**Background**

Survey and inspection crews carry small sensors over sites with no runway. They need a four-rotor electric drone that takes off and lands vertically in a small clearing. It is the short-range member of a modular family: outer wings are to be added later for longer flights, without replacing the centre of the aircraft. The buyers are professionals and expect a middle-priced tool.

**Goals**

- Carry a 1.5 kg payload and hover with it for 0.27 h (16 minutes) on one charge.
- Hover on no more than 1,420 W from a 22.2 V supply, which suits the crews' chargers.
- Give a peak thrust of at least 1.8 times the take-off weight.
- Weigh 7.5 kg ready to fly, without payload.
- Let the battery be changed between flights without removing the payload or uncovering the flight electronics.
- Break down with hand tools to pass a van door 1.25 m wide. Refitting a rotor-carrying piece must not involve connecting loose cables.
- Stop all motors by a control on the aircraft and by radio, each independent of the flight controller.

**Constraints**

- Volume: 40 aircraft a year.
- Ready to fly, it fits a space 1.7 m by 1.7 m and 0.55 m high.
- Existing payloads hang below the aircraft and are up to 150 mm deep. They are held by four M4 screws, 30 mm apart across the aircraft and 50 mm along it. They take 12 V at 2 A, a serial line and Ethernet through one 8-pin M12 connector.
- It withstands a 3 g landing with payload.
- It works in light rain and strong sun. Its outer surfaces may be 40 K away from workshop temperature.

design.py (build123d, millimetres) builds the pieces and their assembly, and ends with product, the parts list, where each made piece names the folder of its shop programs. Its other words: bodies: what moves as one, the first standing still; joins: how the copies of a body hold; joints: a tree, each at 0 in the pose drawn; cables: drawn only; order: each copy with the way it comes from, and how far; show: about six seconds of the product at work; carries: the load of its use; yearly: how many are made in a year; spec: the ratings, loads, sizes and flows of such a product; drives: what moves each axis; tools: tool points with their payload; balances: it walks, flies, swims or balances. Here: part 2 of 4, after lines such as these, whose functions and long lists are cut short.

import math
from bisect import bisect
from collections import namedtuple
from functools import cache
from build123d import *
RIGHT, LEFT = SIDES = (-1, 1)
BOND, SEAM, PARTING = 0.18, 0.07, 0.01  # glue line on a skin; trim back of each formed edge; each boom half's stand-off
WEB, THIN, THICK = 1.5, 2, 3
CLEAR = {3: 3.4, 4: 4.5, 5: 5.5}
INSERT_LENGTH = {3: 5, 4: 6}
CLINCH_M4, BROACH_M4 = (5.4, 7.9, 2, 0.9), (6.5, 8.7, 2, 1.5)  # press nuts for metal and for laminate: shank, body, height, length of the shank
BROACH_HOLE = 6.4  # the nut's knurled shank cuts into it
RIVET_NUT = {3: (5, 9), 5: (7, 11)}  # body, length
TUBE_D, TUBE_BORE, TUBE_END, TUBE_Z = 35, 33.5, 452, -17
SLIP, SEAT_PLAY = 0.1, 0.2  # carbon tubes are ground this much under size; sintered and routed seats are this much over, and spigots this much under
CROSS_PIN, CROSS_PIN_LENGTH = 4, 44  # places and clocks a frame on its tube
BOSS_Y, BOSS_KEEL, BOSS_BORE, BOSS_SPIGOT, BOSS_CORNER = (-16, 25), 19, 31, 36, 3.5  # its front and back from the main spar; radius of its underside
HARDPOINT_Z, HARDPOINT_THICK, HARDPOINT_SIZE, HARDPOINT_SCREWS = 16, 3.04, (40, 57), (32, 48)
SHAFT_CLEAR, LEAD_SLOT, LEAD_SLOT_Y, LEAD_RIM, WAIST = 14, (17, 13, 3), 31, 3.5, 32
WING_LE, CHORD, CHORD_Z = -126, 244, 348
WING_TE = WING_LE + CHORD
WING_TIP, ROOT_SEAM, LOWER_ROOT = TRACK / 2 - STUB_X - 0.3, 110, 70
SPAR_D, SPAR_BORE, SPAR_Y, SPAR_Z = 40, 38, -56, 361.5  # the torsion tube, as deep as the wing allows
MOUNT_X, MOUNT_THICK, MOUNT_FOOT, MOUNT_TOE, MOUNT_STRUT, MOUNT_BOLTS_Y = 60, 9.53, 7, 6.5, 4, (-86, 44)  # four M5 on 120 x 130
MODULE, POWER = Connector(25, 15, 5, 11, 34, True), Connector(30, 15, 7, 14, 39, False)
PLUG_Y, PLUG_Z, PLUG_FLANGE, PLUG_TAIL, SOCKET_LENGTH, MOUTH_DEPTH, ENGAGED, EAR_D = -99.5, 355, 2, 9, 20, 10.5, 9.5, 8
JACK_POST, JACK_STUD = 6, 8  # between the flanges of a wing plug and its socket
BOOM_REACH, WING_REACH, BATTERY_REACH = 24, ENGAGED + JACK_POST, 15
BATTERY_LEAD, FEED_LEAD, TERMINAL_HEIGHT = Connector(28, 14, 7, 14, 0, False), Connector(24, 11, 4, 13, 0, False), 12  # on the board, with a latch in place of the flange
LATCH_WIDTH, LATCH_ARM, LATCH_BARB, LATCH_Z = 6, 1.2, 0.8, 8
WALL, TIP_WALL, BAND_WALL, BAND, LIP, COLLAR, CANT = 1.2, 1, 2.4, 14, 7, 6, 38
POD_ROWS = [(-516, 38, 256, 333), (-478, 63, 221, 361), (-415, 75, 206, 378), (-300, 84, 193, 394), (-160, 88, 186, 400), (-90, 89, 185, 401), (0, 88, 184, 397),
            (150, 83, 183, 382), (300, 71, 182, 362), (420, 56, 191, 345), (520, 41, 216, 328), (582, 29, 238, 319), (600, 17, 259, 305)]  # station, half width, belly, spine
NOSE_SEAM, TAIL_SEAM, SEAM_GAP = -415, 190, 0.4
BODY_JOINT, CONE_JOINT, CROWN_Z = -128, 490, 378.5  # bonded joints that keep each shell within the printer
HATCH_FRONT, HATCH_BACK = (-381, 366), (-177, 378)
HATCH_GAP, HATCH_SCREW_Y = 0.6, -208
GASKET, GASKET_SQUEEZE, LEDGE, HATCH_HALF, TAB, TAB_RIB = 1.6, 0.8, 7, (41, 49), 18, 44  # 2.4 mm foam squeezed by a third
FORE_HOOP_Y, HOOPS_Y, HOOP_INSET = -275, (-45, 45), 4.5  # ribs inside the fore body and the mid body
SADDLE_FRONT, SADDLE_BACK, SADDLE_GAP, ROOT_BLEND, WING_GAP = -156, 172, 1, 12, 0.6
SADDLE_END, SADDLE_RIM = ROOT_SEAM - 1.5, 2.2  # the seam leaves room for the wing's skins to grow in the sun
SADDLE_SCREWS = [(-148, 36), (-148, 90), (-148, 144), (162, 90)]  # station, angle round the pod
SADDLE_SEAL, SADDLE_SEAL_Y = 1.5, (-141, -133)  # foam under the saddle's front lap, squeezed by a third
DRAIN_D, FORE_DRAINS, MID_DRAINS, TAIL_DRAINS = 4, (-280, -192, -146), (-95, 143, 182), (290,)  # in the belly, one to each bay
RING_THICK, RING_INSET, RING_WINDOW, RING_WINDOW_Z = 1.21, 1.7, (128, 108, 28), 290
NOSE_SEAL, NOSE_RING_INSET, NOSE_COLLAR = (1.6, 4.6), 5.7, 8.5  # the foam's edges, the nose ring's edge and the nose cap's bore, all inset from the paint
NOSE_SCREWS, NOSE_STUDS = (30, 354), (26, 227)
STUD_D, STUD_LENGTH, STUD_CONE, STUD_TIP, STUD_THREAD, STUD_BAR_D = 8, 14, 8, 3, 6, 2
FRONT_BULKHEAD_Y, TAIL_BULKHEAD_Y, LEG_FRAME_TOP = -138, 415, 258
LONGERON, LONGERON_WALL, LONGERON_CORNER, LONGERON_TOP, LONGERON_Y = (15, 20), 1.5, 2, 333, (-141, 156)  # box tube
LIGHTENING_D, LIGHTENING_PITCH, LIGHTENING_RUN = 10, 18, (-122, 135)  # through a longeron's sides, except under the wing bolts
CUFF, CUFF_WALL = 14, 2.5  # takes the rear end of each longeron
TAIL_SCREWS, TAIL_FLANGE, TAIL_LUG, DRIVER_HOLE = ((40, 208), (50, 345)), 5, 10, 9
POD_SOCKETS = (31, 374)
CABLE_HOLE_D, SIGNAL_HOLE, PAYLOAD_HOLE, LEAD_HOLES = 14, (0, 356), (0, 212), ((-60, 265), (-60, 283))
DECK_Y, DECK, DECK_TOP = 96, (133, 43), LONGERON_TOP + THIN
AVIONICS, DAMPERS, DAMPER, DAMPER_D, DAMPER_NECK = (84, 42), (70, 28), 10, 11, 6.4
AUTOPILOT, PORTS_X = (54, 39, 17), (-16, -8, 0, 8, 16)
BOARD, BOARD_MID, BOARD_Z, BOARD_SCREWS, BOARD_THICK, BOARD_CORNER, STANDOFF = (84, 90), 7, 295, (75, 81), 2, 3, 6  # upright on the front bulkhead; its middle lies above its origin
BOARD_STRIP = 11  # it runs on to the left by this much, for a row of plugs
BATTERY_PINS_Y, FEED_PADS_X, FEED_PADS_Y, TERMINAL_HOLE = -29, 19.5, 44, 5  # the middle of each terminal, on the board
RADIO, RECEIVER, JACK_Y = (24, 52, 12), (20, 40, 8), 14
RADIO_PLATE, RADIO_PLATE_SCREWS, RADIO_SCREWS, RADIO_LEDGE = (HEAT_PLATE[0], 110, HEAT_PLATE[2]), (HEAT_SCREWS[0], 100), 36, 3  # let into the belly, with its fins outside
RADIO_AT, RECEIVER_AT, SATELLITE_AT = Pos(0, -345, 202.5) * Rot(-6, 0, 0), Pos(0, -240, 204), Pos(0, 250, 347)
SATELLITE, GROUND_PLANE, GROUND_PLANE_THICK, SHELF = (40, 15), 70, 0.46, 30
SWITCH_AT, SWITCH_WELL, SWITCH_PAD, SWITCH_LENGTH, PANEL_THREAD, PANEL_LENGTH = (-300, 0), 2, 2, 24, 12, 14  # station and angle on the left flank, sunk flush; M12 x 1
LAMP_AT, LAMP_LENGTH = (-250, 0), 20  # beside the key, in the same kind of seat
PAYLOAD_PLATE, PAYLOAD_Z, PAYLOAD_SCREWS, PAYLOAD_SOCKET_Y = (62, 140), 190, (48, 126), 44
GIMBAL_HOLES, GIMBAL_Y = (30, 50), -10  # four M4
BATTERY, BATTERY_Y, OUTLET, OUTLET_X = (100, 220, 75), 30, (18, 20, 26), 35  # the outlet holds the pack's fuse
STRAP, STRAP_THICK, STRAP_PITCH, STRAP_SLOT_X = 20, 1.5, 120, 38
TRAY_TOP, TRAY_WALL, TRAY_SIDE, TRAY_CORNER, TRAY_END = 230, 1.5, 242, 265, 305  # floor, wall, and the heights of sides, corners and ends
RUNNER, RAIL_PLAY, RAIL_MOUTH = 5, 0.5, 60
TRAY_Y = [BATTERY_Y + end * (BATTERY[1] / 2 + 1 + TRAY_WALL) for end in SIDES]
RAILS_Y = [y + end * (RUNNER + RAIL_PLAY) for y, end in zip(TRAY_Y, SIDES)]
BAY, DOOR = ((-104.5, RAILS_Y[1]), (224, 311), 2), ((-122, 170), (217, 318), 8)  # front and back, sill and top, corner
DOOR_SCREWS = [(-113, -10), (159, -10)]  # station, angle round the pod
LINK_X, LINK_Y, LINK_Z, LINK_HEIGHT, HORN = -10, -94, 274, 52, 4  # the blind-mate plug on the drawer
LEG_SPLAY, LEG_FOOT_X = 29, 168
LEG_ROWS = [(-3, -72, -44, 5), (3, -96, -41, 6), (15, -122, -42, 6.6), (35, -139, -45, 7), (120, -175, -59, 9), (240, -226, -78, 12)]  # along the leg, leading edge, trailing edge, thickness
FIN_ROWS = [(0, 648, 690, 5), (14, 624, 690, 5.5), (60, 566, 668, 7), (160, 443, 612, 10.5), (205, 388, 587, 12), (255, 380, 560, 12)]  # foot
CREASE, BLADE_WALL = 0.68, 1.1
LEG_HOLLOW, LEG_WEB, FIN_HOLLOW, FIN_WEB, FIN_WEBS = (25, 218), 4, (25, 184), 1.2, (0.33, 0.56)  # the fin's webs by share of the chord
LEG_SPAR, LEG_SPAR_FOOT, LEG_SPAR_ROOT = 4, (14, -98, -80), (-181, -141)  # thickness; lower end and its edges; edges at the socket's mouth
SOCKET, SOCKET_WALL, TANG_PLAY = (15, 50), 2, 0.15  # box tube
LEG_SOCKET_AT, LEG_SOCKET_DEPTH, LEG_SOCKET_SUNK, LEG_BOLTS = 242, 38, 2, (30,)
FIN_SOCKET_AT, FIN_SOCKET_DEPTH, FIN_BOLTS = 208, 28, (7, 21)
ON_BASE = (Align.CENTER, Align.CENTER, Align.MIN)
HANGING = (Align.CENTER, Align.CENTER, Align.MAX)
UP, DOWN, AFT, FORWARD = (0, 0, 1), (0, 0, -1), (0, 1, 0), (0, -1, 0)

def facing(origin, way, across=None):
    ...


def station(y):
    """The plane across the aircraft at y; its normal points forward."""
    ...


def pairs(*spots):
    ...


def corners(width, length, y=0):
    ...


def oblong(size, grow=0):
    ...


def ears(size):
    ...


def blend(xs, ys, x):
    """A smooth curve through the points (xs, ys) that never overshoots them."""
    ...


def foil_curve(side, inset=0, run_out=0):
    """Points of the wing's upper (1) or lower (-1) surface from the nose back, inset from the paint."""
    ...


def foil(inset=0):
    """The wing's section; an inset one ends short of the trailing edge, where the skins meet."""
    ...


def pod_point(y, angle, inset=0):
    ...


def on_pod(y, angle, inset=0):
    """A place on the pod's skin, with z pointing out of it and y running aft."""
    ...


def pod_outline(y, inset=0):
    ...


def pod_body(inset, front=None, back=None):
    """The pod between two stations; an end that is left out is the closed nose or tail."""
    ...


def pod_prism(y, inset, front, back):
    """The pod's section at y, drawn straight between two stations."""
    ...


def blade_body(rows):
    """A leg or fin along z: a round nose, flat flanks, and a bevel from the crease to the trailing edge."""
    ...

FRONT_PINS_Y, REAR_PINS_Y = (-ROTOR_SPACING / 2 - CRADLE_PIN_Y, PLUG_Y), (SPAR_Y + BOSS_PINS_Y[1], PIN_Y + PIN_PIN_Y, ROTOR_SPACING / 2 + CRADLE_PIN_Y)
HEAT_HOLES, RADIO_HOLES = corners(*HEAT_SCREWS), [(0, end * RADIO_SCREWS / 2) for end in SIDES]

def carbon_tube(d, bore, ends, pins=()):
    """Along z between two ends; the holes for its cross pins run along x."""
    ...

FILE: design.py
def make_front_boom_tube():
    return carbon_tube(TUBE_D, TUBE_BORE, (-TUBE_END, SPAR_Y + BOSS_Y[0]), FRONT_PINS_Y)


def make_rear_boom_tube():
    return carbon_tube(TUBE_D, TUBE_BORE, (SPAR_Y + BOSS_Y[1], TUBE_END), REAR_PINS_Y)


def make_cross_pin():
    with BuildPart() as pin:
        Cylinder(CROSS_PIN / 2, CROSS_PIN_LENGTH)
        chamfer(pin.edges().filter_by(GeomType.CIRCLE), 0.5)
    return pin.part


# ---------------------------------------------------------------- connectors

def contacts(size):
    """Place and diameter of each contact."""
    return [(at, size.contact) for at in pairs((size.pitch / 2, 0))] + [(at, 1) for at in corners(2.2, 6)] * size.signals


def keyed_nose(size, play):
    with BuildSketch() as nose:
        SlotOverall(*oblong(size, -1.5 - play))
        with Locations((size.long / 2 - 2.5 - play, 0)):
            Rectangle(size.long, size.wide, align=(Align.MIN, Align.CENTER), mode=Mode.SUBTRACT)
        fillet(nose.vertices().group_by(Axis.X)[-1], 2)
    return nose.sketch


def connector_flange(size):
    with BuildPart() as flange:
        with BuildSketch():
            SlotOverall(*oblong(size, 1))
            SlotCenterToCenter(size.ears, EAR_D)
            with Locations(*[(ear, 0) for ear in ears(size)]):
                Circle(CLEAR[3] / 2, mode=Mode.SUBTRACT)
        extrude(amount=PLUG_FLANGE)
    return flange.part


def connector_plug(size, reach, flanged=True):
    """The flange's back is at z = 0."""
    with BuildPart() as plug:
        extrude(keyed_nose(size, 0.15), PLUG_FLANGE + reach)
        chamfer(plug.edges().group_by(Axis.Z)[-1], 1)
        with BuildSketch(Plane.XY.offset(-PLUG_TAIL)):
            SlotOverall(*oblong(size))
        extrude(amount=PLUG_TAIL + PLUG_FLANGE)
        if flanged:
            add(connector_flange(size))
        for at, d in contacts(size):
            with Locations((*at, PLUG_FLANGE + reach)):
                Hole(d / 2, 9)
    return plug.part


def with_mouth(body, size, top):
    """A socket's body with the keyed mouth and its pins, from the face at top."""
    floor = top - MOUTH_DEPTH
    with BuildPart() as socket:
        add(body)
        extrude(Plane.XY.offset(floor) * keyed_nose(size, 0), MOUTH_DEPTH, mode=Mode.SUBTRACT)
        chamfer(socket.faces().sort_by(Axis.Z)[-1].inner_wires().sort_by(SortBy.LENGTH)[-1].edges(), 1)
        for at, d in contacts(size):
            with Locations((*at, floor)):
                Cylinder(d / 2, 8, align=ON_BASE)
    return socket.part


def connector_socket(size):
    """The flange bears on its panel at z = 0."""
    with BuildPart() as body:
        with BuildSketch():
            SlotOverall(*oblong(size))
        extrude(amount=-SOCKET_LENGTH)
        add(connector_flange(size))
    return with_mouth(body.part, size, PLUG_FLANGE)


def terminal(size):
    """A socket that stands on the board at z = 0, with the plus pole at its keyed end and the latch's barb on its +y side."""
    wall = size.wide / 2
    with BuildPart() as body:
        with BuildSketch():
            SlotOverall(*oblong(size))
        extrude(amount=TERMINAL_HEIGHT)
        with BuildSketch(Plane.YZ):
            Polygon((wall, LATCH_Z), (wall + LATCH_BARB, LATCH_Z), (wall, LATCH_Z + 3 * LATCH_BARB), align=None)
        extrude(amount=LATCH_WIDTH / 2, both=True)
        with Locations(*pairs((size.pitch / 2, 0))):
            Cylinder(TERMINAL_HOLE / 2 - 0.1, BOARD_THICK + 1, align=HANGING)
    return with_mouth(body.part, size, TERMINAL_HEIGHT)


def latching_plug(size):
    """Its latch hooks under the terminal's barb."""
    wall, hook = -size.wide / 2, PLUG_FLANGE + TERMINAL_HEIGHT - LATCH_Z + 0.1
    gap, back = wall - LATCH_BARB - 0.1, wall - LATCH_BARB - 0.1 - LATCH_ARM
    with BuildPart() as plug:
        add(connector_plug(size, ENGAGED, flanged=False))
        with BuildSketch(Plane.YZ):
            Polygon((wall, -PLUG_TAIL), (wall, 2 - PLUG_TAIL), (gap, 2 - PLUG_TAIL), (gap, hook), (wall - 0.1, hook), (gap, hook + 3 * LATCH_BARB), (back, hook + 3 * LATCH_BARB), (back, -PLUG_TAIL), align=None)
        extrude(amount=LATCH_WIDTH / 2, both=True)
    return plug.part


def make_boom_plug():
    return connector_plug(MODULE, BOOM_REACH)


def make_wing_plug():
    return connector_plug(MODULE, WING_REACH)


def make_module_socket():
    return connector_socket(MODULE)


def make_battery_plug():
    return connector_plug(POWER, BATTERY_REACH)


def make_battery_socket():
    return connector_socket(POWER)


def make_battery_terminal():
    return terminal(BATTERY_LEAD)


def make_battery_lead_plug():
    return latching_plug(BATTERY_LEAD)


def make_feed_terminal():
    return terminal(FEED_LEAD)


def make_feed_plug():
    return latching_plug(FEED_LEAD)


# ---------------------------------------------------------------- pod shells

def side_prism(face):
    """A side view drawn right through the pod."""
    with BuildPart() as prism:
        extrude(Plane.YZ * face, 120, both=True)
    return prism.part


def hatch_side(grow, back=None):
    (y0, z0), (y1, z1) = HATCH_FRONT, (back - grow, CROWN_Z) if back else HATCH_BACK
    with BuildSketch() as view:
        Polygon((y0 - grow, z0 - grow), (y1 + grow, z1 - grow), (y1 + grow, 420), (y0 - grow, 420), align=None)
    return side_prism(view.sketch)


def hatch_opening(grow):
    front, back = HATCH_FRONT[0] + LEDGE - grow, HATCH_BACK[0] - LEDGE + grow
    narrow, wide = (half + grow for half in HATCH_HALF)
    with BuildPart() as opening:
        with BuildSketch(Plane.XY.offset(340)) as plan:
            Polygon((narrow, front), (wide, (front + back) / 2), (wide, back), (-wide, back), (-wide, (front + back) / 2), (-narrow, front), align=None)
            fillet(plan.vertices(), 5)
            with Locations((0, back)):
                SlotCenterToCenter(2 * (back - HATCH_SCREW_Y), TAB - 2 * grow, rotation=90, mode=Mode.SUBTRACT)
        extrude(amount=80)
    return opening.part


def flank_prism(outline, grow=0):
    """An outline in the side view, drawn out through the left flank."""
    (front, back), (low, high), corner = outline
    with BuildPart() as prism:
        with BuildSketch(Plane.YZ.offset(40)):
            with Locations(((front + back) / 2, (low + high) / 2)):
                RectangleRounded(back - front + 2 * grow, high - low + 2 * grow, corner + grow)
        extrude(amount=60)
    return prism.part


def slab(outline, front, back):
    """An outline in the front view, drawn between two stations."""
    with BuildPart() as part:
        with BuildSketch(station(max(front, back))):
            Polygon(*outline, align=None)
        extrude(amount=abs(back - front))
    return part.part


def drains(stations):
    with BuildPart() as holes:
        with Locations(*[pod_point(y, -90) for y in stations]):
            Cylinder(DRAIN_D / 2, 6)
    return holes.part


@cache
def wing_opening():
    under = [p + Vector(0, CHORD_Z) for p in foil_curve(-1, -WING_GAP)]
    with BuildSketch() as view:
        with BuildLine():
            bed = Spline(*under)
            Polyline(bed @ 1, (WING_TE + WING_GAP, (bed @ 1).Y), (WING_TE + WING_GAP, CROWN_Z),
                     (SADDLE_BACK - 20, CROWN_Z), (SADDLE_BACK - 20, 420), (SADDLE_FRONT, 420), (SADDLE_FRONT, CHORD_Z), bed @ 0)
        make_face()
    return side_prism(view.sketch)


HATCH_BODY, DOOR_BODY = (HATCH_FRONT[0] - 15, HATCH_BACK[0] + 15), (DOOR[0][0] - 15, DOOR[0][1] + 15)
LEG_PLACES = [Pos(side * LEG_FOOT_X, 0, 0) * Rot(0, -side * LEG_SPLAY, 0) for side in SIDES]
LEG_SOCKET_Y, FIN_SOCKET_Y = FRONT_BULKHEAD_Y + LEG_SOCKET_SUNK - SOCKET[1] / 2, TAIL_BULKHEAD_Y + THICK + SOCKET[1] / 2
SOCKET_PLACES = [*(place * Pos(0, LEG_SOCKET_Y, LEG_SOCKET_AT) for place in LEG_PLACES), Pos(0, FIN_SOCKET_Y, FIN_SOCKET_AT) * Rot(0, 0, 180)]
TANG = [size - 2 * (SOCKET_WALL + TANG_PLAY) for size in SOCKET]
SADDLE_INSET = -SADDLE_GAP - WALL
SADDLE_SEATS = [on_pod(*spot) * Pos(0, 0, SADDLE_GAP - 0.1) for spot in SADDLE_SCREWS]
HATCH_SEAT = on_pod(HATCH_SCREW_Y, 90) * Pos(0, 0, -WALL - 0.2)
DOOR_SEATS = [on_pod(*spot) * Pos(0, 0, -WALL - 0.2) for spot in DOOR_SCREWS]
RADIO_SPOTS = [RADIO_AT * facing((x, y, 0), DOWN) for x, y in corners(*RADIO_PLATE_SCREWS)]
SWITCH_SEAT, LAMP_SEAT = PANEL_SEATS = [on_pod(*spot) * Pos(0, 0, -SWITCH_WELL) for spot in (SWITCH_AT, LAMP_AT)]
SCREW_PAD = WALL + 0.6  # flat on both faces, under each cover screw
LONGERON_Z, RAIL_TOP = LONGERON_TOP - LONGERON[1] / 2, TRAY_TOP - THICK
BATTERY_PLUG = facing((LINK_X, LINK_Y, LINK_Z), (-1, 0, 0), UP)
BATTERY_SOCKET = BATTERY_PLUG * Pos(0, 0, 2 * PLUG_FLANGE + BATTERY_REACH - ENGAGED) * Rot(180, 0, 0)


def canted(shape):
    """Built at a slant, so that it stands corner to corner in the printer."""
    with BuildPart() as part:
        add(shape, rotation=(0, CANT, 0))
    return part.part


def tang_slot(place):
    with BuildPart() as slot:
        with Locations(place * Pos(0, 0, -1)):
            Box(TANG[0] + 0.6, TANG[1] + 0.8, 25, align=HANGING)
    return slot.part


def plinth(place, size):
    """A bridge on the belly that the command receiver is stuck to."""
    with BuildPart() as bridge:
        with Locations(place):
            Box(size[0] + 2 * WALL, size[1], 25, align=HANGING)
        with Locations(place * Pos(0, 0, -WALL)):
            Box(size[0], size[1], 25, align=HANGING, mode=Mode.SUBTRACT)
    return bridge.part


def radio_well():
    """The pocket in the belly that takes the radio's plate, and the window in its floor."""
    width, length, thick = RADIO_PLATE
    with BuildPart() as well:
        with Locations(RADIO_AT):
            Box(width + 0.6, length + 0.6, 2 * thick, align=HANGING)
        with BuildSketch(Plane(RADIO_AT)):
            RectangleRounded(width - 2 * RADIO_LEDGE, RADIO_PLATE_SCREWS[1] - 10, 4)
        extrude(amount=2 * WALL)
    return well.part


def hoop(y):
    return pod_prism(y, 0, y - 1, y + 1) - pod_prism(y, HOOP_INSET, y - 1, y + 1)


def nose_groove(front, back, play=0):
    """Runs round the nose ring, just inside the skin."""
    return pod_prism(NOSE_SEAM, NOSE_SEAL[0] - play, front, back) - pod_prism(NOSE_SEAM, NOSE_SEAL[1] + play, front, back)


def make_nose_gasket():
    """At its free thickness, in the upper half of the nose cap's groove; it bears on the pod's ring."""
    squeeze = GASKET_SQUEEZE / 2
    with BuildPart() as gasket:
        add(nose_groove(NOSE_SEAM - GASKET - squeeze, NOSE_SEAM + squeeze))
        split(bisect_by=Plane.XY.offset(RING_WINDOW_Z))
    return gasket.part


def make_nose_cap():
    back = NOSE_SEAM - SEAM_GAP
    with BuildPart() as cap:
        add(pod_body(0, None, back))
        add(pod_body(TIP_WALL, None, NOSE_SEAM - COLLAR), mode=Mode.SUBTRACT)
        add(pod_prism(NOSE_SEAM, NOSE_COLLAR, NOSE_SEAM - COLLAR - 1, NOSE_SEAM), mode=Mode.SUBTRACT)
        add(pod_prism(NOSE_SEAM, NOSE_RING_INSET - BOND, NOSE_SEAM - RING_THICK, NOSE_SEAM), mode=Mode.SUBTRACT)
        add(nose_groove(NOSE_SEAM - GASKET, NOSE_SEAM, 0.1), mode=Mode.SUBTRACT)
    return cap.part


@cache
def fore_shell():
    screws = [*SADDLE_SEATS[:3], HATCH_SEAT]
    with BuildPart() as room:
        add(pod_body(WALL, NOSE_SEAM + COLLAR, BODY_JOINT - BAND))
        add(hatch_side(5, BODY_JOINT) - pod_body(2 * WALL + GASKET, HATCH_BODY[0], WING_LE), mode=Mode.SUBTRACT)
        add([plinth(RECEIVER_AT, RECEIVER), hoop(FORE_HOOP_Y)], mode=Mode.SUBTRACT)
        with Locations(RADIO_AT * Pos(0, 0, WALL + 0.3)):
            Box(*[size + 2 * WALL + 1 for size in RADIO_PLATE[:2]], 20, align=HANGING, mode=Mode.SUBTRACT)
    with BuildPart() as body:
        add(pod_body(0, NOSE_SEAM, BODY_JOINT))
        add(room.part, mode=Mode.SUBTRACT)
        add(hatch_side(0) - pod_body(WALL + GASKET, *HATCH_BODY), mode=Mode.SUBTRACT)
        add(hatch_opening(0), mode=Mode.SUBTRACT)
        add(pod_prism(BODY_JOINT, BAND_WALL, BODY_JOINT - BAND - 1, BODY_JOINT + 1), mode=Mode.SUBTRACT)
        add(pod_prism(NOSE_SEAM, COLLAR, NOSE_SEAM - 1, NOSE_SEAM + COLLAR + 1), mode=Mode.SUBTRACT)
        add(pod_prism(NOSE_SEAM, RING_INSET - BOND, NOSE_SEAM - 1, NOSE_SEAM + RING_THICK), mode=Mode.SUBTRACT)
        add([*(tang_slot(place) for place in SOCKET_PLACES[:2]), drains(FORE_DRAINS), radio_well()], mode=Mode.SUBTRACT)
        with Locations(HATCH_SEAT * Pos(0, TAB_RIB / 2, -GASKET - 0.5)):
            Box(10, TAB_RIB + 10, 6, align=HANGING)
        with Locations(*screws, *RADIO_SPOTS):
            Cylinder(4.5, 7, align=HANGING)
            Hole(2, 7)
        with Locations(*[seat * Pos(0, 0, -SWITCH_PAD) for seat in PANEL_SEATS]):
            Cylinder(9.5, SWITCH_PAD + SWITCH_WELL - WALL / 2, align=ON_BASE)
        with Locations(*PANEL_SEATS):
            Cylinder(7.5, 2 * SWITCH_WELL, align=ON_BASE, mode=Mode.SUBTRACT)
            Hole(PANEL_THREAD / 2 + 0.15, SWITCH_PAD)
    return body.part


def bridge_room():
    """The crown behind the hatch, with the tab for the hatch's screw."""
    with BuildPart() as room:
        with BuildSketch(Plane.XY.offset(CROWN_Z)):
            for width, front in ((200, HATCH_BACK[0] - LEDGE - 7), (TAB + 4, HATCH_SCREW_Y - TAB)):
                with Locations((0, front)):
                    Rectangle(width, 150, align=(Align.CENTER, Align.MIN))
        extrude(amount=40)
    return room.part


def make_fore_body():
    with BuildPart() as body:
        add(fore_shell())
        add(bridge_room(), mode=Mode.SUBTRACT)
    return body.part


def make_hatch_bridge():
    with BuildPart() as bridge:
        add(fore_shell())
        add(bridge_room(), mode=Mode.INTERSECT)
    return bridge.part


def tail_lugs(front, back):
    """Four lugs that run out to the skin, on each side of the tail joint."""
    with BuildPart() as lugs:
        for x, z in pairs(*TAIL_SCREWS):
            with BuildSketch(station(back)):
                with Locations((x, z)):
                    Circle(6)
                with Locations(Pos(x, z) * Rot(0, 0, math.degrees(math.atan2((z - 280) * 0.7, x)))):
                    Rectangle(25, 12, align=(Align.MIN, Align.CENTER))
            extrude(amount=back - front)
    return lugs.part


def tail_window(front, back):
    """The way through the flanges of the tail joint, between their lugs."""
    return pod_prism(TAIL_SEAM, TAIL_FLANGE, front, back) - tail_lugs(front, back)


def drawer_rails():
    """Two channels across the pod, with ramps from the sill; the front one stands on a half frame."""
    far, sill, gap = POD_ROWS[5][1] + 5, BAY[1][0], TRAY_TOP + RAIL_PLAY
    lower = [(-far, RAIL_TOP - THIN), (RAIL_MOUTH, RAIL_TOP - THIN), (RAIL_MOUTH + 11, sill - THIN), (RAIL_MOUTH + 11, sill), (RAIL_MOUTH, RAIL_TOP), (-far, RAIL_TOP)]
    upper = [(-far, gap), (RAIL_MOUTH - 20, gap), (RAIL_MOUTH - 12, gap + 1.2), (RAIL_MOUTH - 12, gap + THIN), (-far, gap + THIN)]
    web = [(-far, 170), (far, 170), (far, sill), (RAIL_MOUTH + 9, sill), (RAIL_MOUTH, gap + THIN), (-far, gap + THIN)]
    with BuildPart() as rails:
        add([slab(lip, y, y - end * RUNNER) for y, end in zip(RAILS_Y, SIDES) for lip in (lower, upper)])
        add(slab(web, RAILS_Y[0] - THIN, RAILS_Y[0]))
        with BuildSketch(station(RAILS_Y[0])):
            with Locations((0, PAYLOAD_HOLE[1] - 4)):
                SlotOverall(80, 22)
        extrude(amount=THIN, mode=Mode.SUBTRACT)
    return rails.part


def rear_frame():
    """Closes the battery bay, and holds the rear end of each longeron in a cuff."""
    seats = pairs((MOUNT_X, LONGERON_Z))
    with BuildPart() as frame:
        with BuildSketch(station(RAILS_Y[1] + THIN)):
            with Locations((0, 290)):
                Rectangle(200, 240)
            for z, window in ((206, (64, 24, 11)), (271, (128, 66, 18)), (343, (80, 52, 22))):
                with Locations((0, z)):
                    RectangleRounded(*window, mode=Mode.SUBTRACT)
            with Locations(*pairs(*TAIL_SCREWS)):
                Circle(DRIVER_HOLE / 2, mode=Mode.SUBTRACT)
        extrude(amount=THIN)
        with BuildSketch(station(LONGERON_Y[1] + THIN)):
            with Locations(*seats):
                RectangleRounded(*[size + 2 * CUFF_WALL for size in LONGERON], LONGERON_CORNER + CUFF_WALL)
        extrude(amount=CUFF + THIN)
        with BuildSketch(station(LONGERON_Y[1])) as bores:
            with Locations(*seats):
                RectangleRounded(*[size + 2 * BOND for size in LONGERON], LONGERON_CORNER + BOND)
        extrude(amount=CUFF, mode=Mode.SUBTRACT)
        chamfer([edge for face in frame.faces().group_by(Axis.Y)[0] for wire in face.inner_wires() for edge in wire.edges()], 1)
    return frame.part


def socket_bracket():
    """A channel from the right flank, with the battery's socket in its end; built on the socket's flange."""
    aft, front, reach = TRAY_Y[0] - 1 - LINK_Y, POWER.wide / 2 + THICK, 80
    with BuildPart() as bracket:
        with Locations((0, (front - aft) / 2, 0)):
            Box(LINK_HEIGHT, front + aft, reach, align=HANGING)
        with Locations((0, (front - aft) / 2 + WALL, -THICK)):
            Box(LINK_HEIGHT - 2 * WALL, front + aft, reach, align=HANGING, mode=Mode.SUBTRACT)
        with Locations(*[(ear, 0) for ear in ears(POWER)]):
            Cylinder(3.6, 7, align=HANGING)
            Hole(2, 7)
        with BuildSketch():
            SlotOverall(*oblong(POWER, 0.2))
        extrude(amount=-THICK, mode=Mode.SUBTRACT)
    return BATTERY_SOCKET * bracket.part


def make_mid_body():
    width, length = PAYLOAD_PLATE
    with BuildPart() as room:
        add(pod_body(WALL, BODY_JOINT + LIP, TAIL_SEAM - THICK))
        with Locations((0, 0, PAYLOAD_Z + THIN)):
            Box(width + 8, length + 8, 20, align=HANGING, mode=Mode.SUBTRACT)
        add(tail_lugs(TAIL_SEAM - TAIL_LUG, TAIL_SEAM), mode=Mode.SUBTRACT)
        add([hoop(y) for y in HOOPS_Y], mode=Mode.SUBTRACT)
        add(flank_prism(DOOR, 3) - pod_body(2 * WALL + GASKET, *DOOR_BODY), mode=Mode.SUBTRACT)
        add(flank_prism(BAY))
        add([drawer_rails(), rear_frame(), socket_bracket()], mode=Mode.SUBTRACT)
    with BuildPart() as body:
        add(pod_body(0, BODY_JOINT, TAIL_SEAM))
        add(pod_prism(BODY_JOINT, BAND_WALL + BOND, BODY_JOINT - LIP, BODY_JOINT + 1))
        add(room.part, mode=Mode.SUBTRACT)
        add(pod_prism(BODY_JOINT, 2 * BAND_WALL, BODY_JOINT - LIP - 1, BODY_JOINT + LIP + 1), mode=Mode.SUBTRACT)
        add(tail_window(TAIL_SEAM - THICK - 1, TAIL_SEAM + 1), mode=Mode.SUBTRACT)
        add([wing_opening(), drains(MID_DRAINS)], mode=Mode.SUBTRACT)
        add(flank_prism(DOOR) - pod_body(WALL + GASKET, *DOOR_BODY), mode=Mode.SUBTRACT)
        with Locations(*DOOR_SEATS):
            Cylinder(5, 7, align=HANGING)
            Hole(2.5, 7)
        with BuildSketch(Plane.XY.offset(PAYLOAD_Z)):
            RectangleRounded(width + 1, length + 1, 6.5)
        extrude(amount=-15, mode=Mode.SUBTRACT)
        with BuildSketch(Plane.XY.offset(PAYLOAD_Z)):
            RectangleRounded(width - 10, PAYLOAD_SCREWS[1] - 14, 8)
        extrude(amount=10, mode=Mode.SUBTRACT)
        with Locations(*[(x, y, PAYLOAD_Z) for x, y in corners(*PAYLOAD_SCREWS)]):
            Cylinder(5.5, 7, align=ON_BASE)
            Cylinder(2.5, 7, align=ON_BASE, mode=Mode.SUBTRACT)
        with Locations(SADDLE_SEATS[3]):
            Cylinder(4.5, 7, align=HANGING)
            Hole(2, 7)
        with Locations(*[facing((x, TAIL_SEAM, z), AFT) for x, z in pairs(*TAIL_SCREWS)]):
            Hole(CLEAR[4] / 2, TAIL_LUG)
    return body.part


def make_tail_body():
    lugs = [facing((x, TAIL_SEAM, z), FORWARD) for x, z in pairs(*TAIL_SCREWS)]
    with BuildPart() as room:
        add(pod_body(WALL, TAIL_SEAM + THICK, CONE_JOINT - LIP - 1))
        add(tail_lugs(TAIL_SEAM, TAIL_SEAM + TAIL_LUG), mode=Mode.SUBTRACT)
        with Locations(SATELLITE_AT):
            Box(160, SHELF, THIN, align=HANGING, mode=Mode.SUBTRACT)
    with BuildPart() as body:
        add(pod_body(0, TAIL_SEAM, CONE_JOINT))
        add(room.part, mode=Mode.SUBTRACT)
        add(tail_window(TAIL_SEAM - 1, TAIL_SEAM + THICK + 1), mode=Mode.SUBTRACT)
        add(pod_prism(CONE_JOINT, WALL, CONE_JOINT - LIP - 2, CONE_JOINT + 1), mode=Mode.SUBTRACT)
        add([tang_slot(SOCKET_PLACES[2]), drains(TAIL_DRAINS)], mode=Mode.SUBTRACT)
        with BuildSketch(station(TAIL_SEAM)):  # the step that shows as the seam
            Rectangle(400, 1000)
            add(pod_outline(TAIL_SEAM, 0.8), mode=Mode.SUBTRACT)
        extrude(amount=-SEAM_GAP, mode=Mode.SUBTRACT)
        with Locations(*lugs):
            Hole(2.5, TAIL_LUG)
    return body.part


def make_tail_cone():
    with BuildPart() as cone:
        add(pod_body(0, CONE_JOINT, None))
        add(pod_prism(CONE_JOINT, WALL + BOND, CONE_JOINT - LIP, CONE_JOINT + 1))
        add(pod_body(TIP_WALL, CONE_JOINT + 2, None), mode=Mode.SUBTRACT)
        add(pod_prism(CONE_JOINT, 2 * WALL + BOND, CONE_JOINT - LIP - 1, CONE_JOINT + 2.5), mode=Mode.SUBTRACT)
    return cone.part


def make_hatch():
    with BuildPart() as hatch:
        add(pod_body(0, *HATCH_BODY) & hatch_side(-HATCH_GAP))
        add(pod_body(WALL, *HATCH_BODY), mode=Mode.SUBTRACT)
        ledge = 2 * WALL + GASKET + 0.3
        with BuildSketch(Plane(on_pod(HATCH_FRONT[0] + LEDGE, 90) * Plane.YZ.location)):  # tongue
            Polygon((2, -0.7), (2, -ledge), (-3.5, -ledge), (-4.5, -ledge - 0.8), (-4.5, -ledge - 2), (5, -ledge - 2), (14, -0.7), align=None)
        extrude(amount=8, both=True)
        with Locations(HATCH_SEAT):
            Cylinder(3.5, SCREW_PAD, align=ON_BASE)
            Hole(CLEAR[3] / 2, 4)
    return hatch.part

def make_hatch_gasket():
    """At its free thickness, between the ledge and the hatch; it runs round the screw, so that the hole lies outside the seal."""
    with BuildPart() as gasket:
        add(pod_body(WALL - GASKET_SQUEEZE / 2, *HATCH_BODY) & hatch_side(-1.5))
        add(hatch_opening(0.8), mode=Mode.SUBTRACT)
        add(pod_body(WALL + GASKET + GASKET_SQUEEZE / 2, *HATCH_BODY), mode=Mode.SUBTRACT)
        with Locations(HATCH_SEAT):
            Hole(4.8)
    return gasket.part


STRAPS_Y = [BATTERY_Y + end * STRAP_PITCH / 2 for end in SIDES]
TRAY_HALF = BATTERY[0] / 2 + STRAP_THICK + 0.3 + TRAY_WALL


def drawer_frame():
    """Floor, runners, walls and the horn for the plug; all run on through the door."""
    (front, back), far, inner = TRAY_Y, 100, -TRAY_HALF
    nose, low, high = LINK_Y - POWER.wide / 2 - 1, LINK_Z - LINK_HEIGHT / 2, LINK_Z + LINK_HEIGHT / 2
    with BuildPart() as frame:
        with BuildSketch(Plane.XY.offset(TRAY_TOP)):
            Polygon((inner, front), (far, front), (far, back), (inner, back), align=None)
            with Locations((0, BATTERY_Y)):
                RectangleRounded(94, 90, 10, mode=Mode.SUBTRACT)
            with Locations((RAIL_MOUTH, BATTERY_Y)):
                SlotOverall(90, 14, rotation=90, mode=Mode.SUBTRACT)
            with Locations(*pairs(*[(STRAP_SLOT_X, y) for y in STRAPS_Y])):
                SlotCenterToCenter(STRAP + 1, 4, rotation=90, mode=Mode.SUBTRACT)
        extrude(amount=-THIN)
        for y, end in zip(TRAY_Y, SIDES):
            with BuildSketch(Plane.XY.offset(TRAY_TOP)):  # a runner, tapered where it enters its rail
                Polygon((inner, y - end * TRAY_WALL), (far, y - end * TRAY_WALL), (far, y + end * RUNNER), (inner + 12, y + end * RUNNER), (inner, y + end), align=None)
            extrude(amount=THICK, dir=DOWN)
            add(slab([(inner, TRAY_TOP), (far, TRAY_TOP), (far, TRAY_END), (RAIL_MOUTH, TRAY_END), (OUTLET_X, TRAY_CORNER), (inner, TRAY_CORNER)], y, y - end * TRAY_WALL))
        with BuildSketch(Plane.YZ.offset(inner)):
            Polygon((front, TRAY_TOP), (back, TRAY_TOP), (back, TRAY_CORNER), (back - 35, TRAY_SIDE), (front + 35, TRAY_SIDE), (front, TRAY_CORNER), align=None)
        extrude(amount=TRAY_WALL)
        add(slab([(RAIL_MOUTH, TRAY_END - WALL), (far, TRAY_END - WALL), (far, TRAY_END), (RAIL_MOUTH, TRAY_END)], front, back))  # keeps the door's top edge on its gasket
        notch = OUTLET_X - OUTLET[0] / 2 - 1.5
        add(slab([(LINK_X, low), (far, low), (far, low + THIN), (LINK_X + HORN, low + THIN), (LINK_X + HORN, high), (LINK_X, high)], nose, front))
        add(slab([(LINK_X, low), (notch, low), (notch, high), (LINK_X, high)], front - TRAY_WALL, front + TRAY_WALL))
        with Locations((OUTLET_X, front, LINK_Z - OUTLET[2] / 2 - 2)):
            Box(2 * (OUTLET_X - notch), 10, BATTERY[2], align=ON_BASE, mode=Mode.SUBTRACT)
        with Locations(*[BATTERY_PLUG * Pos(ear, 0) for ear in ears(POWER)]):
            Cylinder(3.6, 7, align=HANGING)
            Hole(2, 7)
        with BuildSketch(Plane(BATTERY_PLUG)):  # open to the front, so that the plug goes in on its leads
            SlotOverall(*oblong(POWER, 0.5))
            Rectangle(POWER.long + 1, POWER.wide, align=(Align.CENTER, Align.MAX))
        extrude(amount=-HORN, mode=Mode.SUBTRACT)
    return frame.part


def make_battery_tray():
    """A drawer whose front is a flush door in the pod's skin. A spare pack has its own, and is charged in it."""
    with BuildPart() as tray:
        add(pod_body(0, *DOOR_BODY) & flank_prism(DOOR, -HATCH_GAP))
        add(pod_body(WALL, *DOOR_BODY), mode=Mode.SUBTRACT)
        add(drawer_frame() & pod_body(WALL / 2, *DOOR_BODY))
        with Locations(*DOOR_SEATS):
            Cylinder(4.5, SCREW_PAD, align=ON_BASE)
            Hole(CLEAR[4] / 2, 4)
    return tray.part


def make_door_gasket():
    """At its free thickness, between the ledge and the drawer's door."""
    with BuildPart() as gasket:
        add(pod_body(WALL - GASKET_SQUEEZE / 2, *DOOR_BODY) & flank_prism(DOOR, -1.5))
        add(flank_prism(BAY, 0.8), mode=Mode.SUBTRACT)
        add(pod_body(WALL + GASKET + GASKET_SQUEEZE / 2, *DOOR_BODY), mode=Mode.SUBTRACT)
        with Locations(*DOOR_SEATS):
            Hole(5.3)
    return gasket.part


def make_saddle_gasket():
    """At its free thickness, across the crown ahead of the wing."""
    y, squeeze = sum(SADDLE_SEAL_Y) / 2, (SADDLE_SEAL - SADDLE_GAP) / 2
    with BuildPart() as gasket:
        add(pod_prism(y, -SADDLE_GAP - squeeze, *SADDLE_SEAL_Y))
        add(pod_prism(y, squeeze, *SADDLE_SEAL_Y), mode=Mode.SUBTRACT)
        split(bisect_by=Plane.XY.offset(CHORD_Z + 1))
    return gasket.part


def root_room(inset):
    """What lies under the wing's upper surface."""
    with BuildSketch() as section:
        with BuildLine():
            inside = Spline(*foil_curve(1, inset)[:-1])
            Polyline(inside @ 1, ((inside @ 1).X, -5), ((inside @ 0).X, -5), inside @ 0)
        make_face()
    return section.sketch


def make_saddle():
    """Covers the wing's centre, and meets the upper skins with a rim at each end."""
    root = Plane.YZ * Pos(0, CHORD_Z)
    with BuildPart() as room:
        add(pod_body(-SADDLE_GAP, SADDLE_FRONT - 2, SADDLE_BACK + 2))
        extrude(root * root_room(WALL), SADDLE_END - SADDLE_RIM, both=True)
        extrude(root * root_room(HOOP_INSET), ROOT_SEAM + 1, both=True)
        with Locations(facing((0, SPAR_Y, SPAR_Z), (1, 0, 0))):  # the rims clear the main spar
            Cylinder(SPAR_D / 2 + 1, 2 * ROOT_SEAM + 2)
    with BuildPart() as saddle:
        add(pod_body(SADDLE_INSET, SADDLE_FRONT, SADDLE_BACK))
        extrude(root * foil(), SADDLE_END, both=True)
        split(bisect_by=Plane.XY.offset(CHORD_Z + 2 * SEAM))
        fillet([e for e in saddle.edges() if e.length > CHORD and min(e.bounding_box().size) > 10], ROOT_BLEND)
        add(room.part, mode=Mode.SUBTRACT)
        with Locations(*SADDLE_SEATS):
            Cylinder(3.5, SCREW_PAD, align=ON_BASE)
            Hole(CLEAR[3] / 2, 4)
    return canted(saddle.part)


def blade_size(rows, z):
    return [blend([row[0] for row in rows], [row[k] for row in rows], z) for k in (1, 2, 3)]


def on_chord(rows, z, share):
    front, back, _ = blade_size(rows, z)
    return front + (back - front) * share


def blade_room(rows, hollow, webs, web):
    """The hollow of a leg or fin; webs(z) places its webs, which stop short of the top, so that the powder runs out."""
    low, high = hollow[0] - 1, hollow[1] - 12
    with BuildPart() as room:
        for z in hollow:
            with BuildSketch(Plane.XY.offset(z)):
                flank = [((blade_size(rows, z)[2] / 2 - BLADE_WALL) * share, on_chord(rows, z, at)) for share, at in ((0.45, 0.07), (1, 0.22), (1, CREASE), (0.15, 0.9))]
                Polygon(*flank, *[(-x, y) for x, y in flank[::-1]], align=None)
        loft()
        for foot, head in zip(webs(low), webs(high)):
            with BuildSketch(Plane.YZ):
                Polygon((foot - web / 2, low), (foot + web / 2, low), (head + web / 2, high), (head - web / 2, high), align=None)
            extrude(amount=10, both=True, mode=Mode.SUBTRACT)
    return room.part


def on_tang(rows, hollow, place, socket, depth, bolts, skin):
    """A solid leg or fin, cut to the floor and to the belly, with the tang that enters its socket."""
    tang = place.inverse() * socket
    with BuildPart() as part:
        add(blade_body(tuple(rows)))
        add(place.inverse() * skin, mode=Mode.SUBTRACT)
        if rows[0][0] < 0:
            split(bisect_by=Plane(place.inverse()))
        with BuildSketch(Plane(tang).offset(depth)):
            with Locations((0, TANG_PLAY)):
                RectangleRounded(*TANG, 1)
        extrude(amount=hollow[1] + 6 - tang.position.Z - depth)
        chamfer(part.faces().filter_by(Plane.XY).sort_by(Axis.Z)[-1].edges(), 0.8)
        with Locations(*[tang * facing((0, SOCKET[1] / 2 - SOCKET_WALL, z), AFT) for z in bolts]):
            Hole(2.5, 8)
    return part.part


def spar_edges(z):
    """Front and rear edge of a leg's spar below its socket."""
    low, *foot = LEG_SPAR_FOOT
    return [a + (b - a) * (z - low) / (LEG_SOCKET_AT - low) for a, b in zip(foot, LEG_SPAR_ROOT)]


def leg_spar_face(grow=0):
    """In the tang both edges run like the front one, along which the spar slides in."""
    (low, toe, heel), (front, back), top = LEG_SPAR_FOOT, LEG_SPAR_ROOT, LEG_SOCKET_AT + LEG_SOCKET_DEPTH
    sweep = spar_edges(top)[0] - front
    with BuildSketch() as face:
        Polygon((toe - grow, low - grow), (heel + grow, low - grow), (back + grow, LEG_SOCKET_AT), (back + sweep + grow, top + grow), (front + sweep - grow, top + grow), align=None)
    return face.sketch


def make_leg_spar():
    with BuildPart() as spar:
        extrude(Plane.YZ * leg_spar_face(), LEG_SPAR / 2, both=True)
        split(bisect_by=station(LEG_SOCKET_Y - TANG[1] / 2 + 0.5), keep=Keep.BOTTOM)
    return spar.part


def leg(side):
    with BuildPart() as blade:
        add(on_tang(LEG_ROWS, LEG_HOLLOW, LEG_PLACES[side > 0], SOCKET_PLACES[side > 0], LEG_SOCKET_DEPTH, LEG_BOLTS, pod_body(-0.2, -250, -60)))
        add(blade_room(LEG_ROWS, LEG_HOLLOW, spar_edges, LEG_WEB), mode=Mode.SUBTRACT)
        extrude(Plane.YZ * leg_spar_face(BOND), LEG_SPAR / 2 + BOND, both=True, mode=Mode.SUBTRACT)  # powder escapes here too
    return blade.part


def make_right_leg():
    return leg(RIGHT)


def make_left_leg():
    return leg(LEFT)


def make_tail_fin():
    with BuildPart() as root:  # behind the tang the hollow rises with the belly
        add(blade_room(FIN_ROWS, (FIN_HOLLOW[1], FIN_SOCKET_AT + FIN_SOCKET_DEPTH), lambda z: [], 0))
        add(pod_body(-0.3 - THIN, 370, 596), mode=Mode.SUBTRACT)
        split(bisect_by=station(FIN_FRAME_Y + 10), keep=Keep.BOTTOM)
    with BuildPart() as fin:
        add(on_tang(FIN_ROWS, FIN_HOLLOW, Location(), SOCKET_PLACES[2], FIN_SOCKET_DEPTH, FIN_BOLTS, pod_body(-0.3, 370, 596)))
        add(blade_room(FIN_ROWS, FIN_HOLLOW, lambda z: [on_chord(FIN_ROWS, z, at) for at in FIN_WEBS], FIN_WEB), mode=Mode.SUBTRACT)
        add(root.part, mode=Mode.SUBTRACT)
        with Locations(*[SOCKET_PLACES[2] * Pos(0, y, FIN_SOCKET_DEPTH) for y in (-13, 3)]):  # powder escapes here
            Hole(2.5, FIN_SOCKET_AT + FIN_SOCKET_DEPTH - FIN_HOLLOW[1] + 3)
    return canted(fin.part)


def tang_socket(depth, bolts):
    """A length of 50 x 15 x 2 tube; the screws go through its +y wall."""
    with BuildPart() as socket:
        with BuildSketch():
            Rectangle(*SOCKET)
            Rectangle(*[size - 2 * SOCKET_WALL for size in SOCKET], mode=Mode.SUBTRACT)
        extrude(amount=depth)
        with Locations(*[facing((0, SOCKET[1] / 2, z), AFT) for z in bolts]):
            Hole(CLEAR[4] / 2, SOCKET_WALL)
    return socket.part


def make_leg_socket():
    return tang_socket(LEG_SOCKET_DEPTH, LEG_BOLTS)


def make_fin_socket():
    return tang_socket(FIN_SOCKET_DEPTH, FIN_BOLTS)


# ---------------------------------------------------------------- pod frame

LEG_SCREWS = [place * facing((0, SOCKET[1] / 2, z), AFT) for place in SOCKET_PLACES[:2] for z in LEG_BOLTS]
FIN_SCREWS = [SOCKET_PLACES[2] * facing((0, SOCKET[1] / 2 + THICK, z), AFT) for z in FIN_BOLTS]
RELIEF = 4  # round the corners that a socket fills


@cache
def ring_face(inset, stud_hole, screw_hole):
    with BuildSketch() as face:
        add(pod_outline(NOSE_SEAM, inset))
        with Locations((0, RING_WINDOW_Z)):
            RectangleRounded(*RING_WINDOW, mode=Mode.SUBTRACT)
            RectangleRounded(36, 148, 10, mode=Mode.SUBTRACT)
        with Locations(*pairs(NOSE_STUDS)):
            Circle(stud_hole / 2, mode=Mode.SUBTRACT)
        with Locations(*pairs(NOSE_SCREWS)):
            Circle(screw_hole / 2, mode=Mode.SUBTRACT)
    return face.sketch


def plate(face, thick):
    with BuildPart() as part:
        extrude(face, thick, dir=UP)
    return part.part


def nose_ring_face():
    return ring_face(NOSE_RING_INSET, 4.2, CLINCH_M4[0])


def pod_ring_face():
    return ring_face(RING_INSET, STUD_D, CLEAR[4])


def make_nose_ring():
    return plate(nose_ring_face(), RING_THICK)


def make_pod_ring():
    return plate(pod_ring_face(), RING_THICK)


STUD_RELIEF = (3, 1.3)
STUD_PROFILE = [(1.5, -STUD_THREAD), (2, 0.5 - STUD_THREAD), (2, -STUD_RELIEF[1]), (STUD_RELIEF[0] / 2, -STUD_RELIEF[1]), (STUD_RELIEF[0] / 2, 0), (STUD_D / 2 - 0.15, 0),
                (STUD_D / 2 - 0.15, STUD_LENGTH - STUD_CONE), (STUD_TIP / 2, STUD_LENGTH)]
STUD_BAR_Z = 3.5


def make_guide_stud():
    with BuildPart() as stud:
        with BuildSketch(Plane.XZ):
            Polygon((0, -STUD_THREAD), *STUD_PROFILE, (0, STUD_LENGTH), align=None)
        revolve(axis=Axis.Z)
        with Locations(facing((0, 0, STUD_BAR_Z), (1, 0, 0))):
            Cylinder(STUD_BAR_D / 2, STUD_D, mode=Mode.SUBTRACT)
    return stud.part


@cache
def socket_windows():
    """Each leg socket is let into a closed window of the bulkhead and of the leg frame."""
    size = (SOCKET[0] + SEAT_PLAY, LEG_SOCKET_DEPTH + SEAT_PLAY)
    with BuildSketch() as window:
        Rectangle(*size)
        with Locations(*corners(*[side - 0.6 * RELIEF for side in size])):
            Circle(RELIEF / 2)
        fillet(window.edges().filter_by(GeomType.LINE).vertices(), 1)
    with BuildSketch() as windows:
        for side, place in zip(SIDES, SOCKET_PLACES):
            middle = (place * Pos(0, 0, LEG_SOCKET_DEPTH / 2)).position
            with Locations((middle.X, middle.Z)):
                add(window.sketch, rotation=side * LEG_SPLAY)
    return windows.sketch


BULKHEAD_HOLES = [SIGNAL_HOLE, PAYLOAD_HOLE, *LEAD_HOLES]


@cache
def front_bulkhead_face():
    with BuildSketch() as face:
        add(pod_outline(BODY_JOINT, BAND_WALL + BOND))
        add(socket_windows(), mode=Mode.SUBTRACT)
        with Locations(*pairs((MOUNT_X, LONGERON_Z))):
            RectangleRounded(*[size + SEAT_PLAY for size in LONGERON], LONGERON_CORNER, mode=Mode.SUBTRACT)
        with Locations((0, BOARD_Z + BOARD_MID)):
            RectangleRounded(88, 66, 12, mode=Mode.SUBTRACT)
        with Locations((0, 250)):
            SlotOverall(40, 24, mode=Mode.SUBTRACT)
        with Locations(*pairs((POD_SOCKETS[0], SIGNAL_HOLE[1] - 1))):
            SlotOverall(32, 12, mode=Mode.SUBTRACT)
        with Locations(*pairs(POD_SOCKETS)):
            SlotOverall(*oblong(MODULE, 0.1), mode=Mode.SUBTRACT)
        with Locations(*pairs(*[(POD_SOCKETS[0] + ear, POD_SOCKETS[1]) for ear in ears(MODULE)]), *corners(*BOARD_SCREWS, BOARD_Z + BOARD_MID)):
            Circle(CLEAR[3] / 2, mode=Mode.SUBTRACT)
        with Locations(*BULKHEAD_HOLES):
            Circle(CABLE_HOLE_D / 2, mode=Mode.SUBTRACT)
    return face.sketch


@cache
def tail_bulkhead_face():
    with BuildSketch() as face:
        add(pod_outline(TAIL_BULKHEAD_Y + THICK, WALL + 0.05))
        with Locations((0, 288)):
            RectangleRounded(76, 84, 32, mode=Mode.SUBTRACT)
        with Locations(*[(0, screw.position.Z) for screw in FIN_SCREWS]):
            Circle(CLEAR[4] / 2, mode=Mode.SUBTRACT)
        with Locations(*pairs((25, 226))):
            Circle(10, mode=Mode.SUBTRACT)
    return face.sketch


LEG_FRAME_Y, FIN_FRAME_Y = LEG_SOCKET_Y - SOCKET[1] / 2 + LEG_SOCKET_SUNK, FIN_SOCKET_Y + SOCKET[1] / 2


def half_frame(y, top, notch, window):
    """The pod's section below top, for the far end of a socket; with the bulkhead it takes the leg's or fin's moment."""
    with BuildSketch() as face:
        add(pod_outline(y, WALL + BOND))
        with Locations((0, top)):
            Rectangle(200, 200, align=(Align.CENTER, Align.MIN), mode=Mode.SUBTRACT)
            SlotOverall(*notch, mode=Mode.SUBTRACT)
        add(window, mode=Mode.SUBTRACT)
    return face.sketch


def leg_frame_face():
    return half_frame(LEG_FRAME_Y - THICK, LEG_FRAME_TOP, (36, 30), [socket_windows(), Pos(*PAYLOAD_HOLE) * Circle(CABLE_HOLE_D / 2)])


def fin_frame_face():
    return half_frame(FIN_FRAME_Y + WEB, 262, (72, 40), [Pos(x, z) * Circle(8) for x, z in pairs((21, 226))])


def make_leg_frame():
    return plate(leg_frame_face(), THICK)


def make_fin_frame():
    return plate(fin_frame_face(), WEB)


def make_front_bulkhead():
    return plate(front_bulkhead_face(), THICK)


def make_tail_bulkhead():
    return plate(tail_bulkhead_face(), THICK)


DECK_SCREWS_Y = [DECK_Y + end * DAMPERS[1] / 2 for end in SIDES]
LONGERON_HOLES = [(y, RIVET_NUT[m][0]) for m, ys in ((5, MOUNT_BOLTS_Y), (3, DECK_SCREWS_Y)) for y in ys]
LIGHTENING_Y = [y for y in range(*LIGHTENING_RUN, LIGHTENING_PITCH) if all(abs(y - bolt) > LIGHTENING_D for bolt in MOUNT_BOLTS_Y)]


def make_longeron():
    """Carries the wing between the front bulkhead and the rear frame; rivet nuts lie flush in its top."""
    with BuildPart() as bar:
        with BuildSketch(station(LONGERON_Y[1])):
            RectangleRounded(*LONGERON, LONGERON_CORNER)
            RectangleRounded(*[size - 2 * LONGERON_WALL for size in LONGERON], LONGERON_CORNER - LONGERON_WALL, mode=Mode.SUBTRACT)
        extrude(amount=LONGERON_Y[1] - LONGERON_Y[0])
        for y, d in LONGERON_HOLES:
            with Locations((0, y, LONGERON[1] / 2)):
                CounterSinkHole(d / 2, d / 2 + 0.5, LONGERON_WALL, 90)
        with Locations(*[facing((0, y, 0), (1, 0, 0)) for y in LIGHTENING_Y]):
            Hole(LIGHTENING_D / 2)
    return bar.part


def holed_face(size, holes, d):
    with BuildSketch() as face:
        RectangleRounded(*size, 5)
        with Locations(*corners(*holes)):
            Circle(d / 2, mode=Mode.SUBTRACT)
    return face.sketch


def equipment_deck_face():
    with BuildSketch() as face:
        add(holed_face(DECK, DAMPERS, DAMPER_NECK))
        SlotOverall(54, 26, mode=Mode.SUBTRACT)
        with Locations(*corners(2 * MOUNT_X, DAMPERS[1])):
            Circle(CLEAR[3] / 2, mode=Mode.SUBTRACT)
    return face.sketch


def make_equipment_deck():
    return plate(equipment_deck_face(), THIN)


def avionics_tray_face():
    return holed_face(AVIONICS, DAMPERS, DAMPER_NECK)


def make_avionics_tray():
    return plate(avionics_tray_face(), THIN)


def ground_plane_face():
    with BuildSketch() as face:
        Circle(GROUND_PLANE / 2)
    return face.sketch


def make_ground_plane():
    return plate(ground_plane_face(), GROUND_PLANE_THICK)


def payload_plate_face():
    with BuildSketch() as face:
        add(holed_face((PAYLOAD_PLATE[0] - 0.4, PAYLOAD_PLATE[1] - 0.4), PAYLOAD_SCREWS, CLEAR[4]))
        with Locations(*corners(*GIMBAL_HOLES, GIMBAL_Y)):
            Circle(BROACH_HOLE / 2, mode=Mode.SUBTRACT)
        with Locations((0, PAYLOAD_SOCKET_Y)):
            Circle(PANEL_THREAD / 2 + 0.1, mode=Mode.SUBTRACT)
    return face.sketch


def make_payload_plate():
    return plate(payload_plate_face(), THIN)


def make_distribution_board():
    with BuildPart() as board:
        with BuildSketch():
            with Locations((BOARD_STRIP / 2, BOARD_MID)):
                RectangleRounded(BOARD[0] + BOARD_STRIP, BOARD[1], BOARD_CORNER)
            with Locations(*corners(*BOARD_SCREWS, BOARD_MID)):
                Circle(1.6, mode=Mode.SUBTRACT)
            with Locations(*pairs((BATTERY_LEAD.pitch / 2, BATTERY_PINS_Y), *[(FEED_PADS_X + side * FEED_LEAD.pitch / 2, FEED_PADS_Y) for side in SIDES])):
                Circle(TERMINAL_HOLE / 2, mode=Mode.SUBTRACT)
        extrude(amount=BOARD_THICK)
    return board.part


# ---------------------------------------------------------------- bought units

def block(width, length, height, corner=2):
    with BuildPart() as part:
        Box(width, length, height, align=ON_BASE)
        fillet(part.edges().filter_by(Axis.Z), corner)
    return part.part


def make_battery():
    with BuildPart() as pack:
        Box(*BATTERY, align=ON_BASE)
        fillet(pack.edges(), 3)
        with Locations((OUTLET_X, -(BATTERY[1] + OUTLET[1]) / 2, LINK_Z - TRAY_TOP - STRAP_THICK)):
            Box(*OUTLET)
    return pack.part


def make_battery_pad():
    return block(BATTERY[0] - 10, 24, STRAP_THICK)


def make_battery_strap():
    """Round the pack, down through the tray's slots and across beneath it; z = 0 is the tray's top."""
    t, half, top = STRAP_THICK, BATTERY[0] / 2, STRAP_THICK + BATTERY[2]
    with BuildPart() as strap:
        with BuildSketch(Plane.XZ):
            for grow, mode in ((t, Mode.ADD), (0, Mode.SUBTRACT)):
                with Locations((0, (top + t) / 2)):
                    RectangleRounded(2 * (half + grow), BATTERY[2] + 2 * grow, 3 + grow, mode=mode)
                with Locations((0, -THIN - grow)):
                    Rectangle(2 * (STRAP_SLOT_X - 2 + grow), 10, align=(Align.CENTER, Align.MIN), mode=mode)
        extrude(amount=STRAP / 2, both=True)
    return strap.part


def grommet(hole, panel):
    """Lines a hole in a panel that stands on z = 0."""
    with BuildPart() as part:
        for z in (-1, panel):
            extrude(Plane.XY.offset(z) * offset(hole, 1), 1)
        extrude(hole, panel)
        extrude(Plane.XY.offset(-1) * offset(hole, -1), panel + 2, mode=Mode.SUBTRACT)
    return part.part


def make_bulkhead_grommet():
    return grommet(Circle(CABLE_HOLE_D / 2), THICK)


def make_lead_grommet():
    return grommet(RectangleRounded(*LEAD_SLOT), HARDPOINT_THICK)


def make_flight_controller():
    with BuildPart() as unit:
        add(block(*AUTOPILOT, 3))
        chamfer(unit.edges().group_by(Axis.Z)[-1], 1.5)
        with Locations(*[(x, end * AUTOPILOT[1] / 2, 9) for x in PORTS_X for end in SIDES]):
            Box(6.5, 3, 4, mode=Mode.SUBTRACT)
    return unit.part


def make_satellite_receiver():
    with BuildPart() as unit:
        Cylinder(SATELLITE[0] / 2, SATELLITE[1], align=ON_BASE)
        fillet(unit.edges().sort_by(Axis.Z)[-1], 5)
    return unit.part


def radio_unit(size):
    with BuildPart() as unit:
        add(block(*size))
        with Locations((0, -JACK_Y, size[2])):
            Cylinder(4.5, 14, align=ON_BASE)
            Cone(4, 2.5, 68, align=ON_BASE)
    return unit.part


def make_data_radio():
    """Its metal base is drawn onto the finned plate by two screws, with thermal paste between."""
    with BuildPart() as unit:
        add(radio_unit(RADIO))
        with Locations(*[facing((*at, 0), DOWN) for at in RADIO_HOLES]):
            Hole(1.5, 5)
    return unit.part


def make_command_receiver():
    return radio_unit(RECEIVER)


def make_arming_switch():
    """A key switch; the flange bears on the pod at z = 0."""
    with BuildPart() as switch:
        Cylinder(PANEL_THREAD / 2, SWITCH_LENGTH, align=HANGING)
        Cylinder(7, 1, align=ON_BASE)
        Cylinder(4.5, 2, align=ON_BASE)
        fillet(switch.edges().sort_by(Axis.Z)[-1], 0.6)
        Box(1.2, 5, 4, mode=Mode.SUBTRACT)
    return switch.part


def make_stop_lamp():
    """Lit while the motors have supply; the flange bears on the pod at z = 0."""
    with BuildPart() as lamp:
        Cylinder(PANEL_THREAD / 2, LAMP_LENGTH, align=HANGING)
        Cylinder(7, 1, align=ON_BASE)
        Cylinder(4.5, 2, align=ON_BASE)
        fillet(lamp.edges().sort_by(Axis.Z)[-1], 0.6)
    return lamp.part


def make_payload_socket():
    """The flange bears on the plate at z = 0."""
    with BuildPart() as socket:
        Cylinder(PANEL_THREAD / 2, PANEL_LENGTH, align=ON_BASE)
        Cylinder(8, 1.5, align=HANGING)
        with Locations(facing((0, 0, -1.5), DOWN)):
            Hole(4, 8)
    return socket.part


def make_panel_nut():
    return hexagon(15, PANEL_THREAD, 2.5)


def hexagon_post(height, stud):
    """Tapped M3 at the top, with an M3 stud beneath."""
    with BuildPart() as part:
        add(hexagon(5.5, 0, height))
        Cylinder(1.5, stud, align=HANGING)
        with Locations((0, 0, height)):
            Hole(1.5, 5)
    return part.part


def make_standoff():
    return hexagon_post(STANDOFF, 6)


def make_jack_post():
    return hexagon_post(JACK_POST, JACK_STUD)


def make_damper():
    """A hollow silicone ball between two plates; a lip at each end is pulled through its plate."""
    neck, lip, bore = DAMPER_NECK / 2, DAMPER_NECK / 2 + 0.8, 2
    with BuildPart() as damper:
        with BuildSketch(Plane.XZ):
            with BuildLine():
                for z, end in ((0, -1), (DAMPER, 1)):
                    Polyline((lip, z), (neck, z), (neck, z + end * THIN), (lip, z + end * THIN), (neck - 0.4, z + end * (THIN + 1.5)), (bore, z + end * (THIN + 1.5)), (bore, z - end))
                ThreePointArc((lip, 0), (DAMPER_D / 2, DAMPER / 2), (lip, DAMPER))
                ThreePointArc((bore, 1), (DAMPER_D / 2 - 1, DAMPER / 2), (bore, DAMPER - 1))
            make_face()
        revolve(axis=Axis.Z)
    return damper.part


# ---------------------------------------------------------------- standard parts

def hexagon(flats, bore, height):
    with BuildPart() as part:
        with BuildSketch():
            RegularPolygon(flats / 2, 6, major_radius=False)
        extrude(amount=height)
        if bore:
            Hole(bore / 2)
    return part.part


def screw(kind, m, length):
    """ISO 4762 cap, ISO 7380 button, ISO 10642 countersunk, or a knurled screw with a tall or a flat head."""
    r, key = m / 2, {3: 2, 4: 2.5, 5: 3}[m] + {"cap": 0.5 + 0.5 * (m == 5)}.get(kind, 0)
    head = {"cap": [(r, 0), (0.75 * m + 0.5, 0), (0.75 * m + 0.5, 0.9 * m), (0.65 * m + 0.5, m)],
            "button": [(r, 0), (0.95 * m, 0), (0.95 * m, 0.08 * m), (0.75 * m, 0.37 * m), (0.42 * m, 0.55 * m)],
            "sunk": [(r, -0.62 * m), (1.12 * m, 0)],
            "thumb": [(r, 0), (m, 0), (m, 4 * m - 1), (2 * m, 4 * m - 1), (2 * m, 5 * m - 1)],
            "knurled": [(r, 0), (m, 0), (m, 0.5 * m), (2 * m, 0.5 * m), (2 * m, 1.5 * m)]}[kind]
    top = head[-1][1]
    with BuildPart() as part:
        with BuildSketch(Plane.XZ):
            Polygon((0, -length), (0.78 * r, -length), (r, 0.12 * m - length), *head, (0, top), align=None)
        revolve(axis=Axis.Z)
        if kind not in ("thumb", "knurled"):
            with BuildSketch(Plane.XY.offset(top)):
                RegularPolygon(key / 2, 6, major_radius=False)
            extrude(amount=-0.4 * m, mode=Mode.SUBTRACT)
    return part.part


def insert_nut(m):
    with BuildPart() as part:
        Cylinder((m + 1) / 2, INSERT_LENGTH[m], align=HANGING)
        Hole(m / 2)
    return part.part
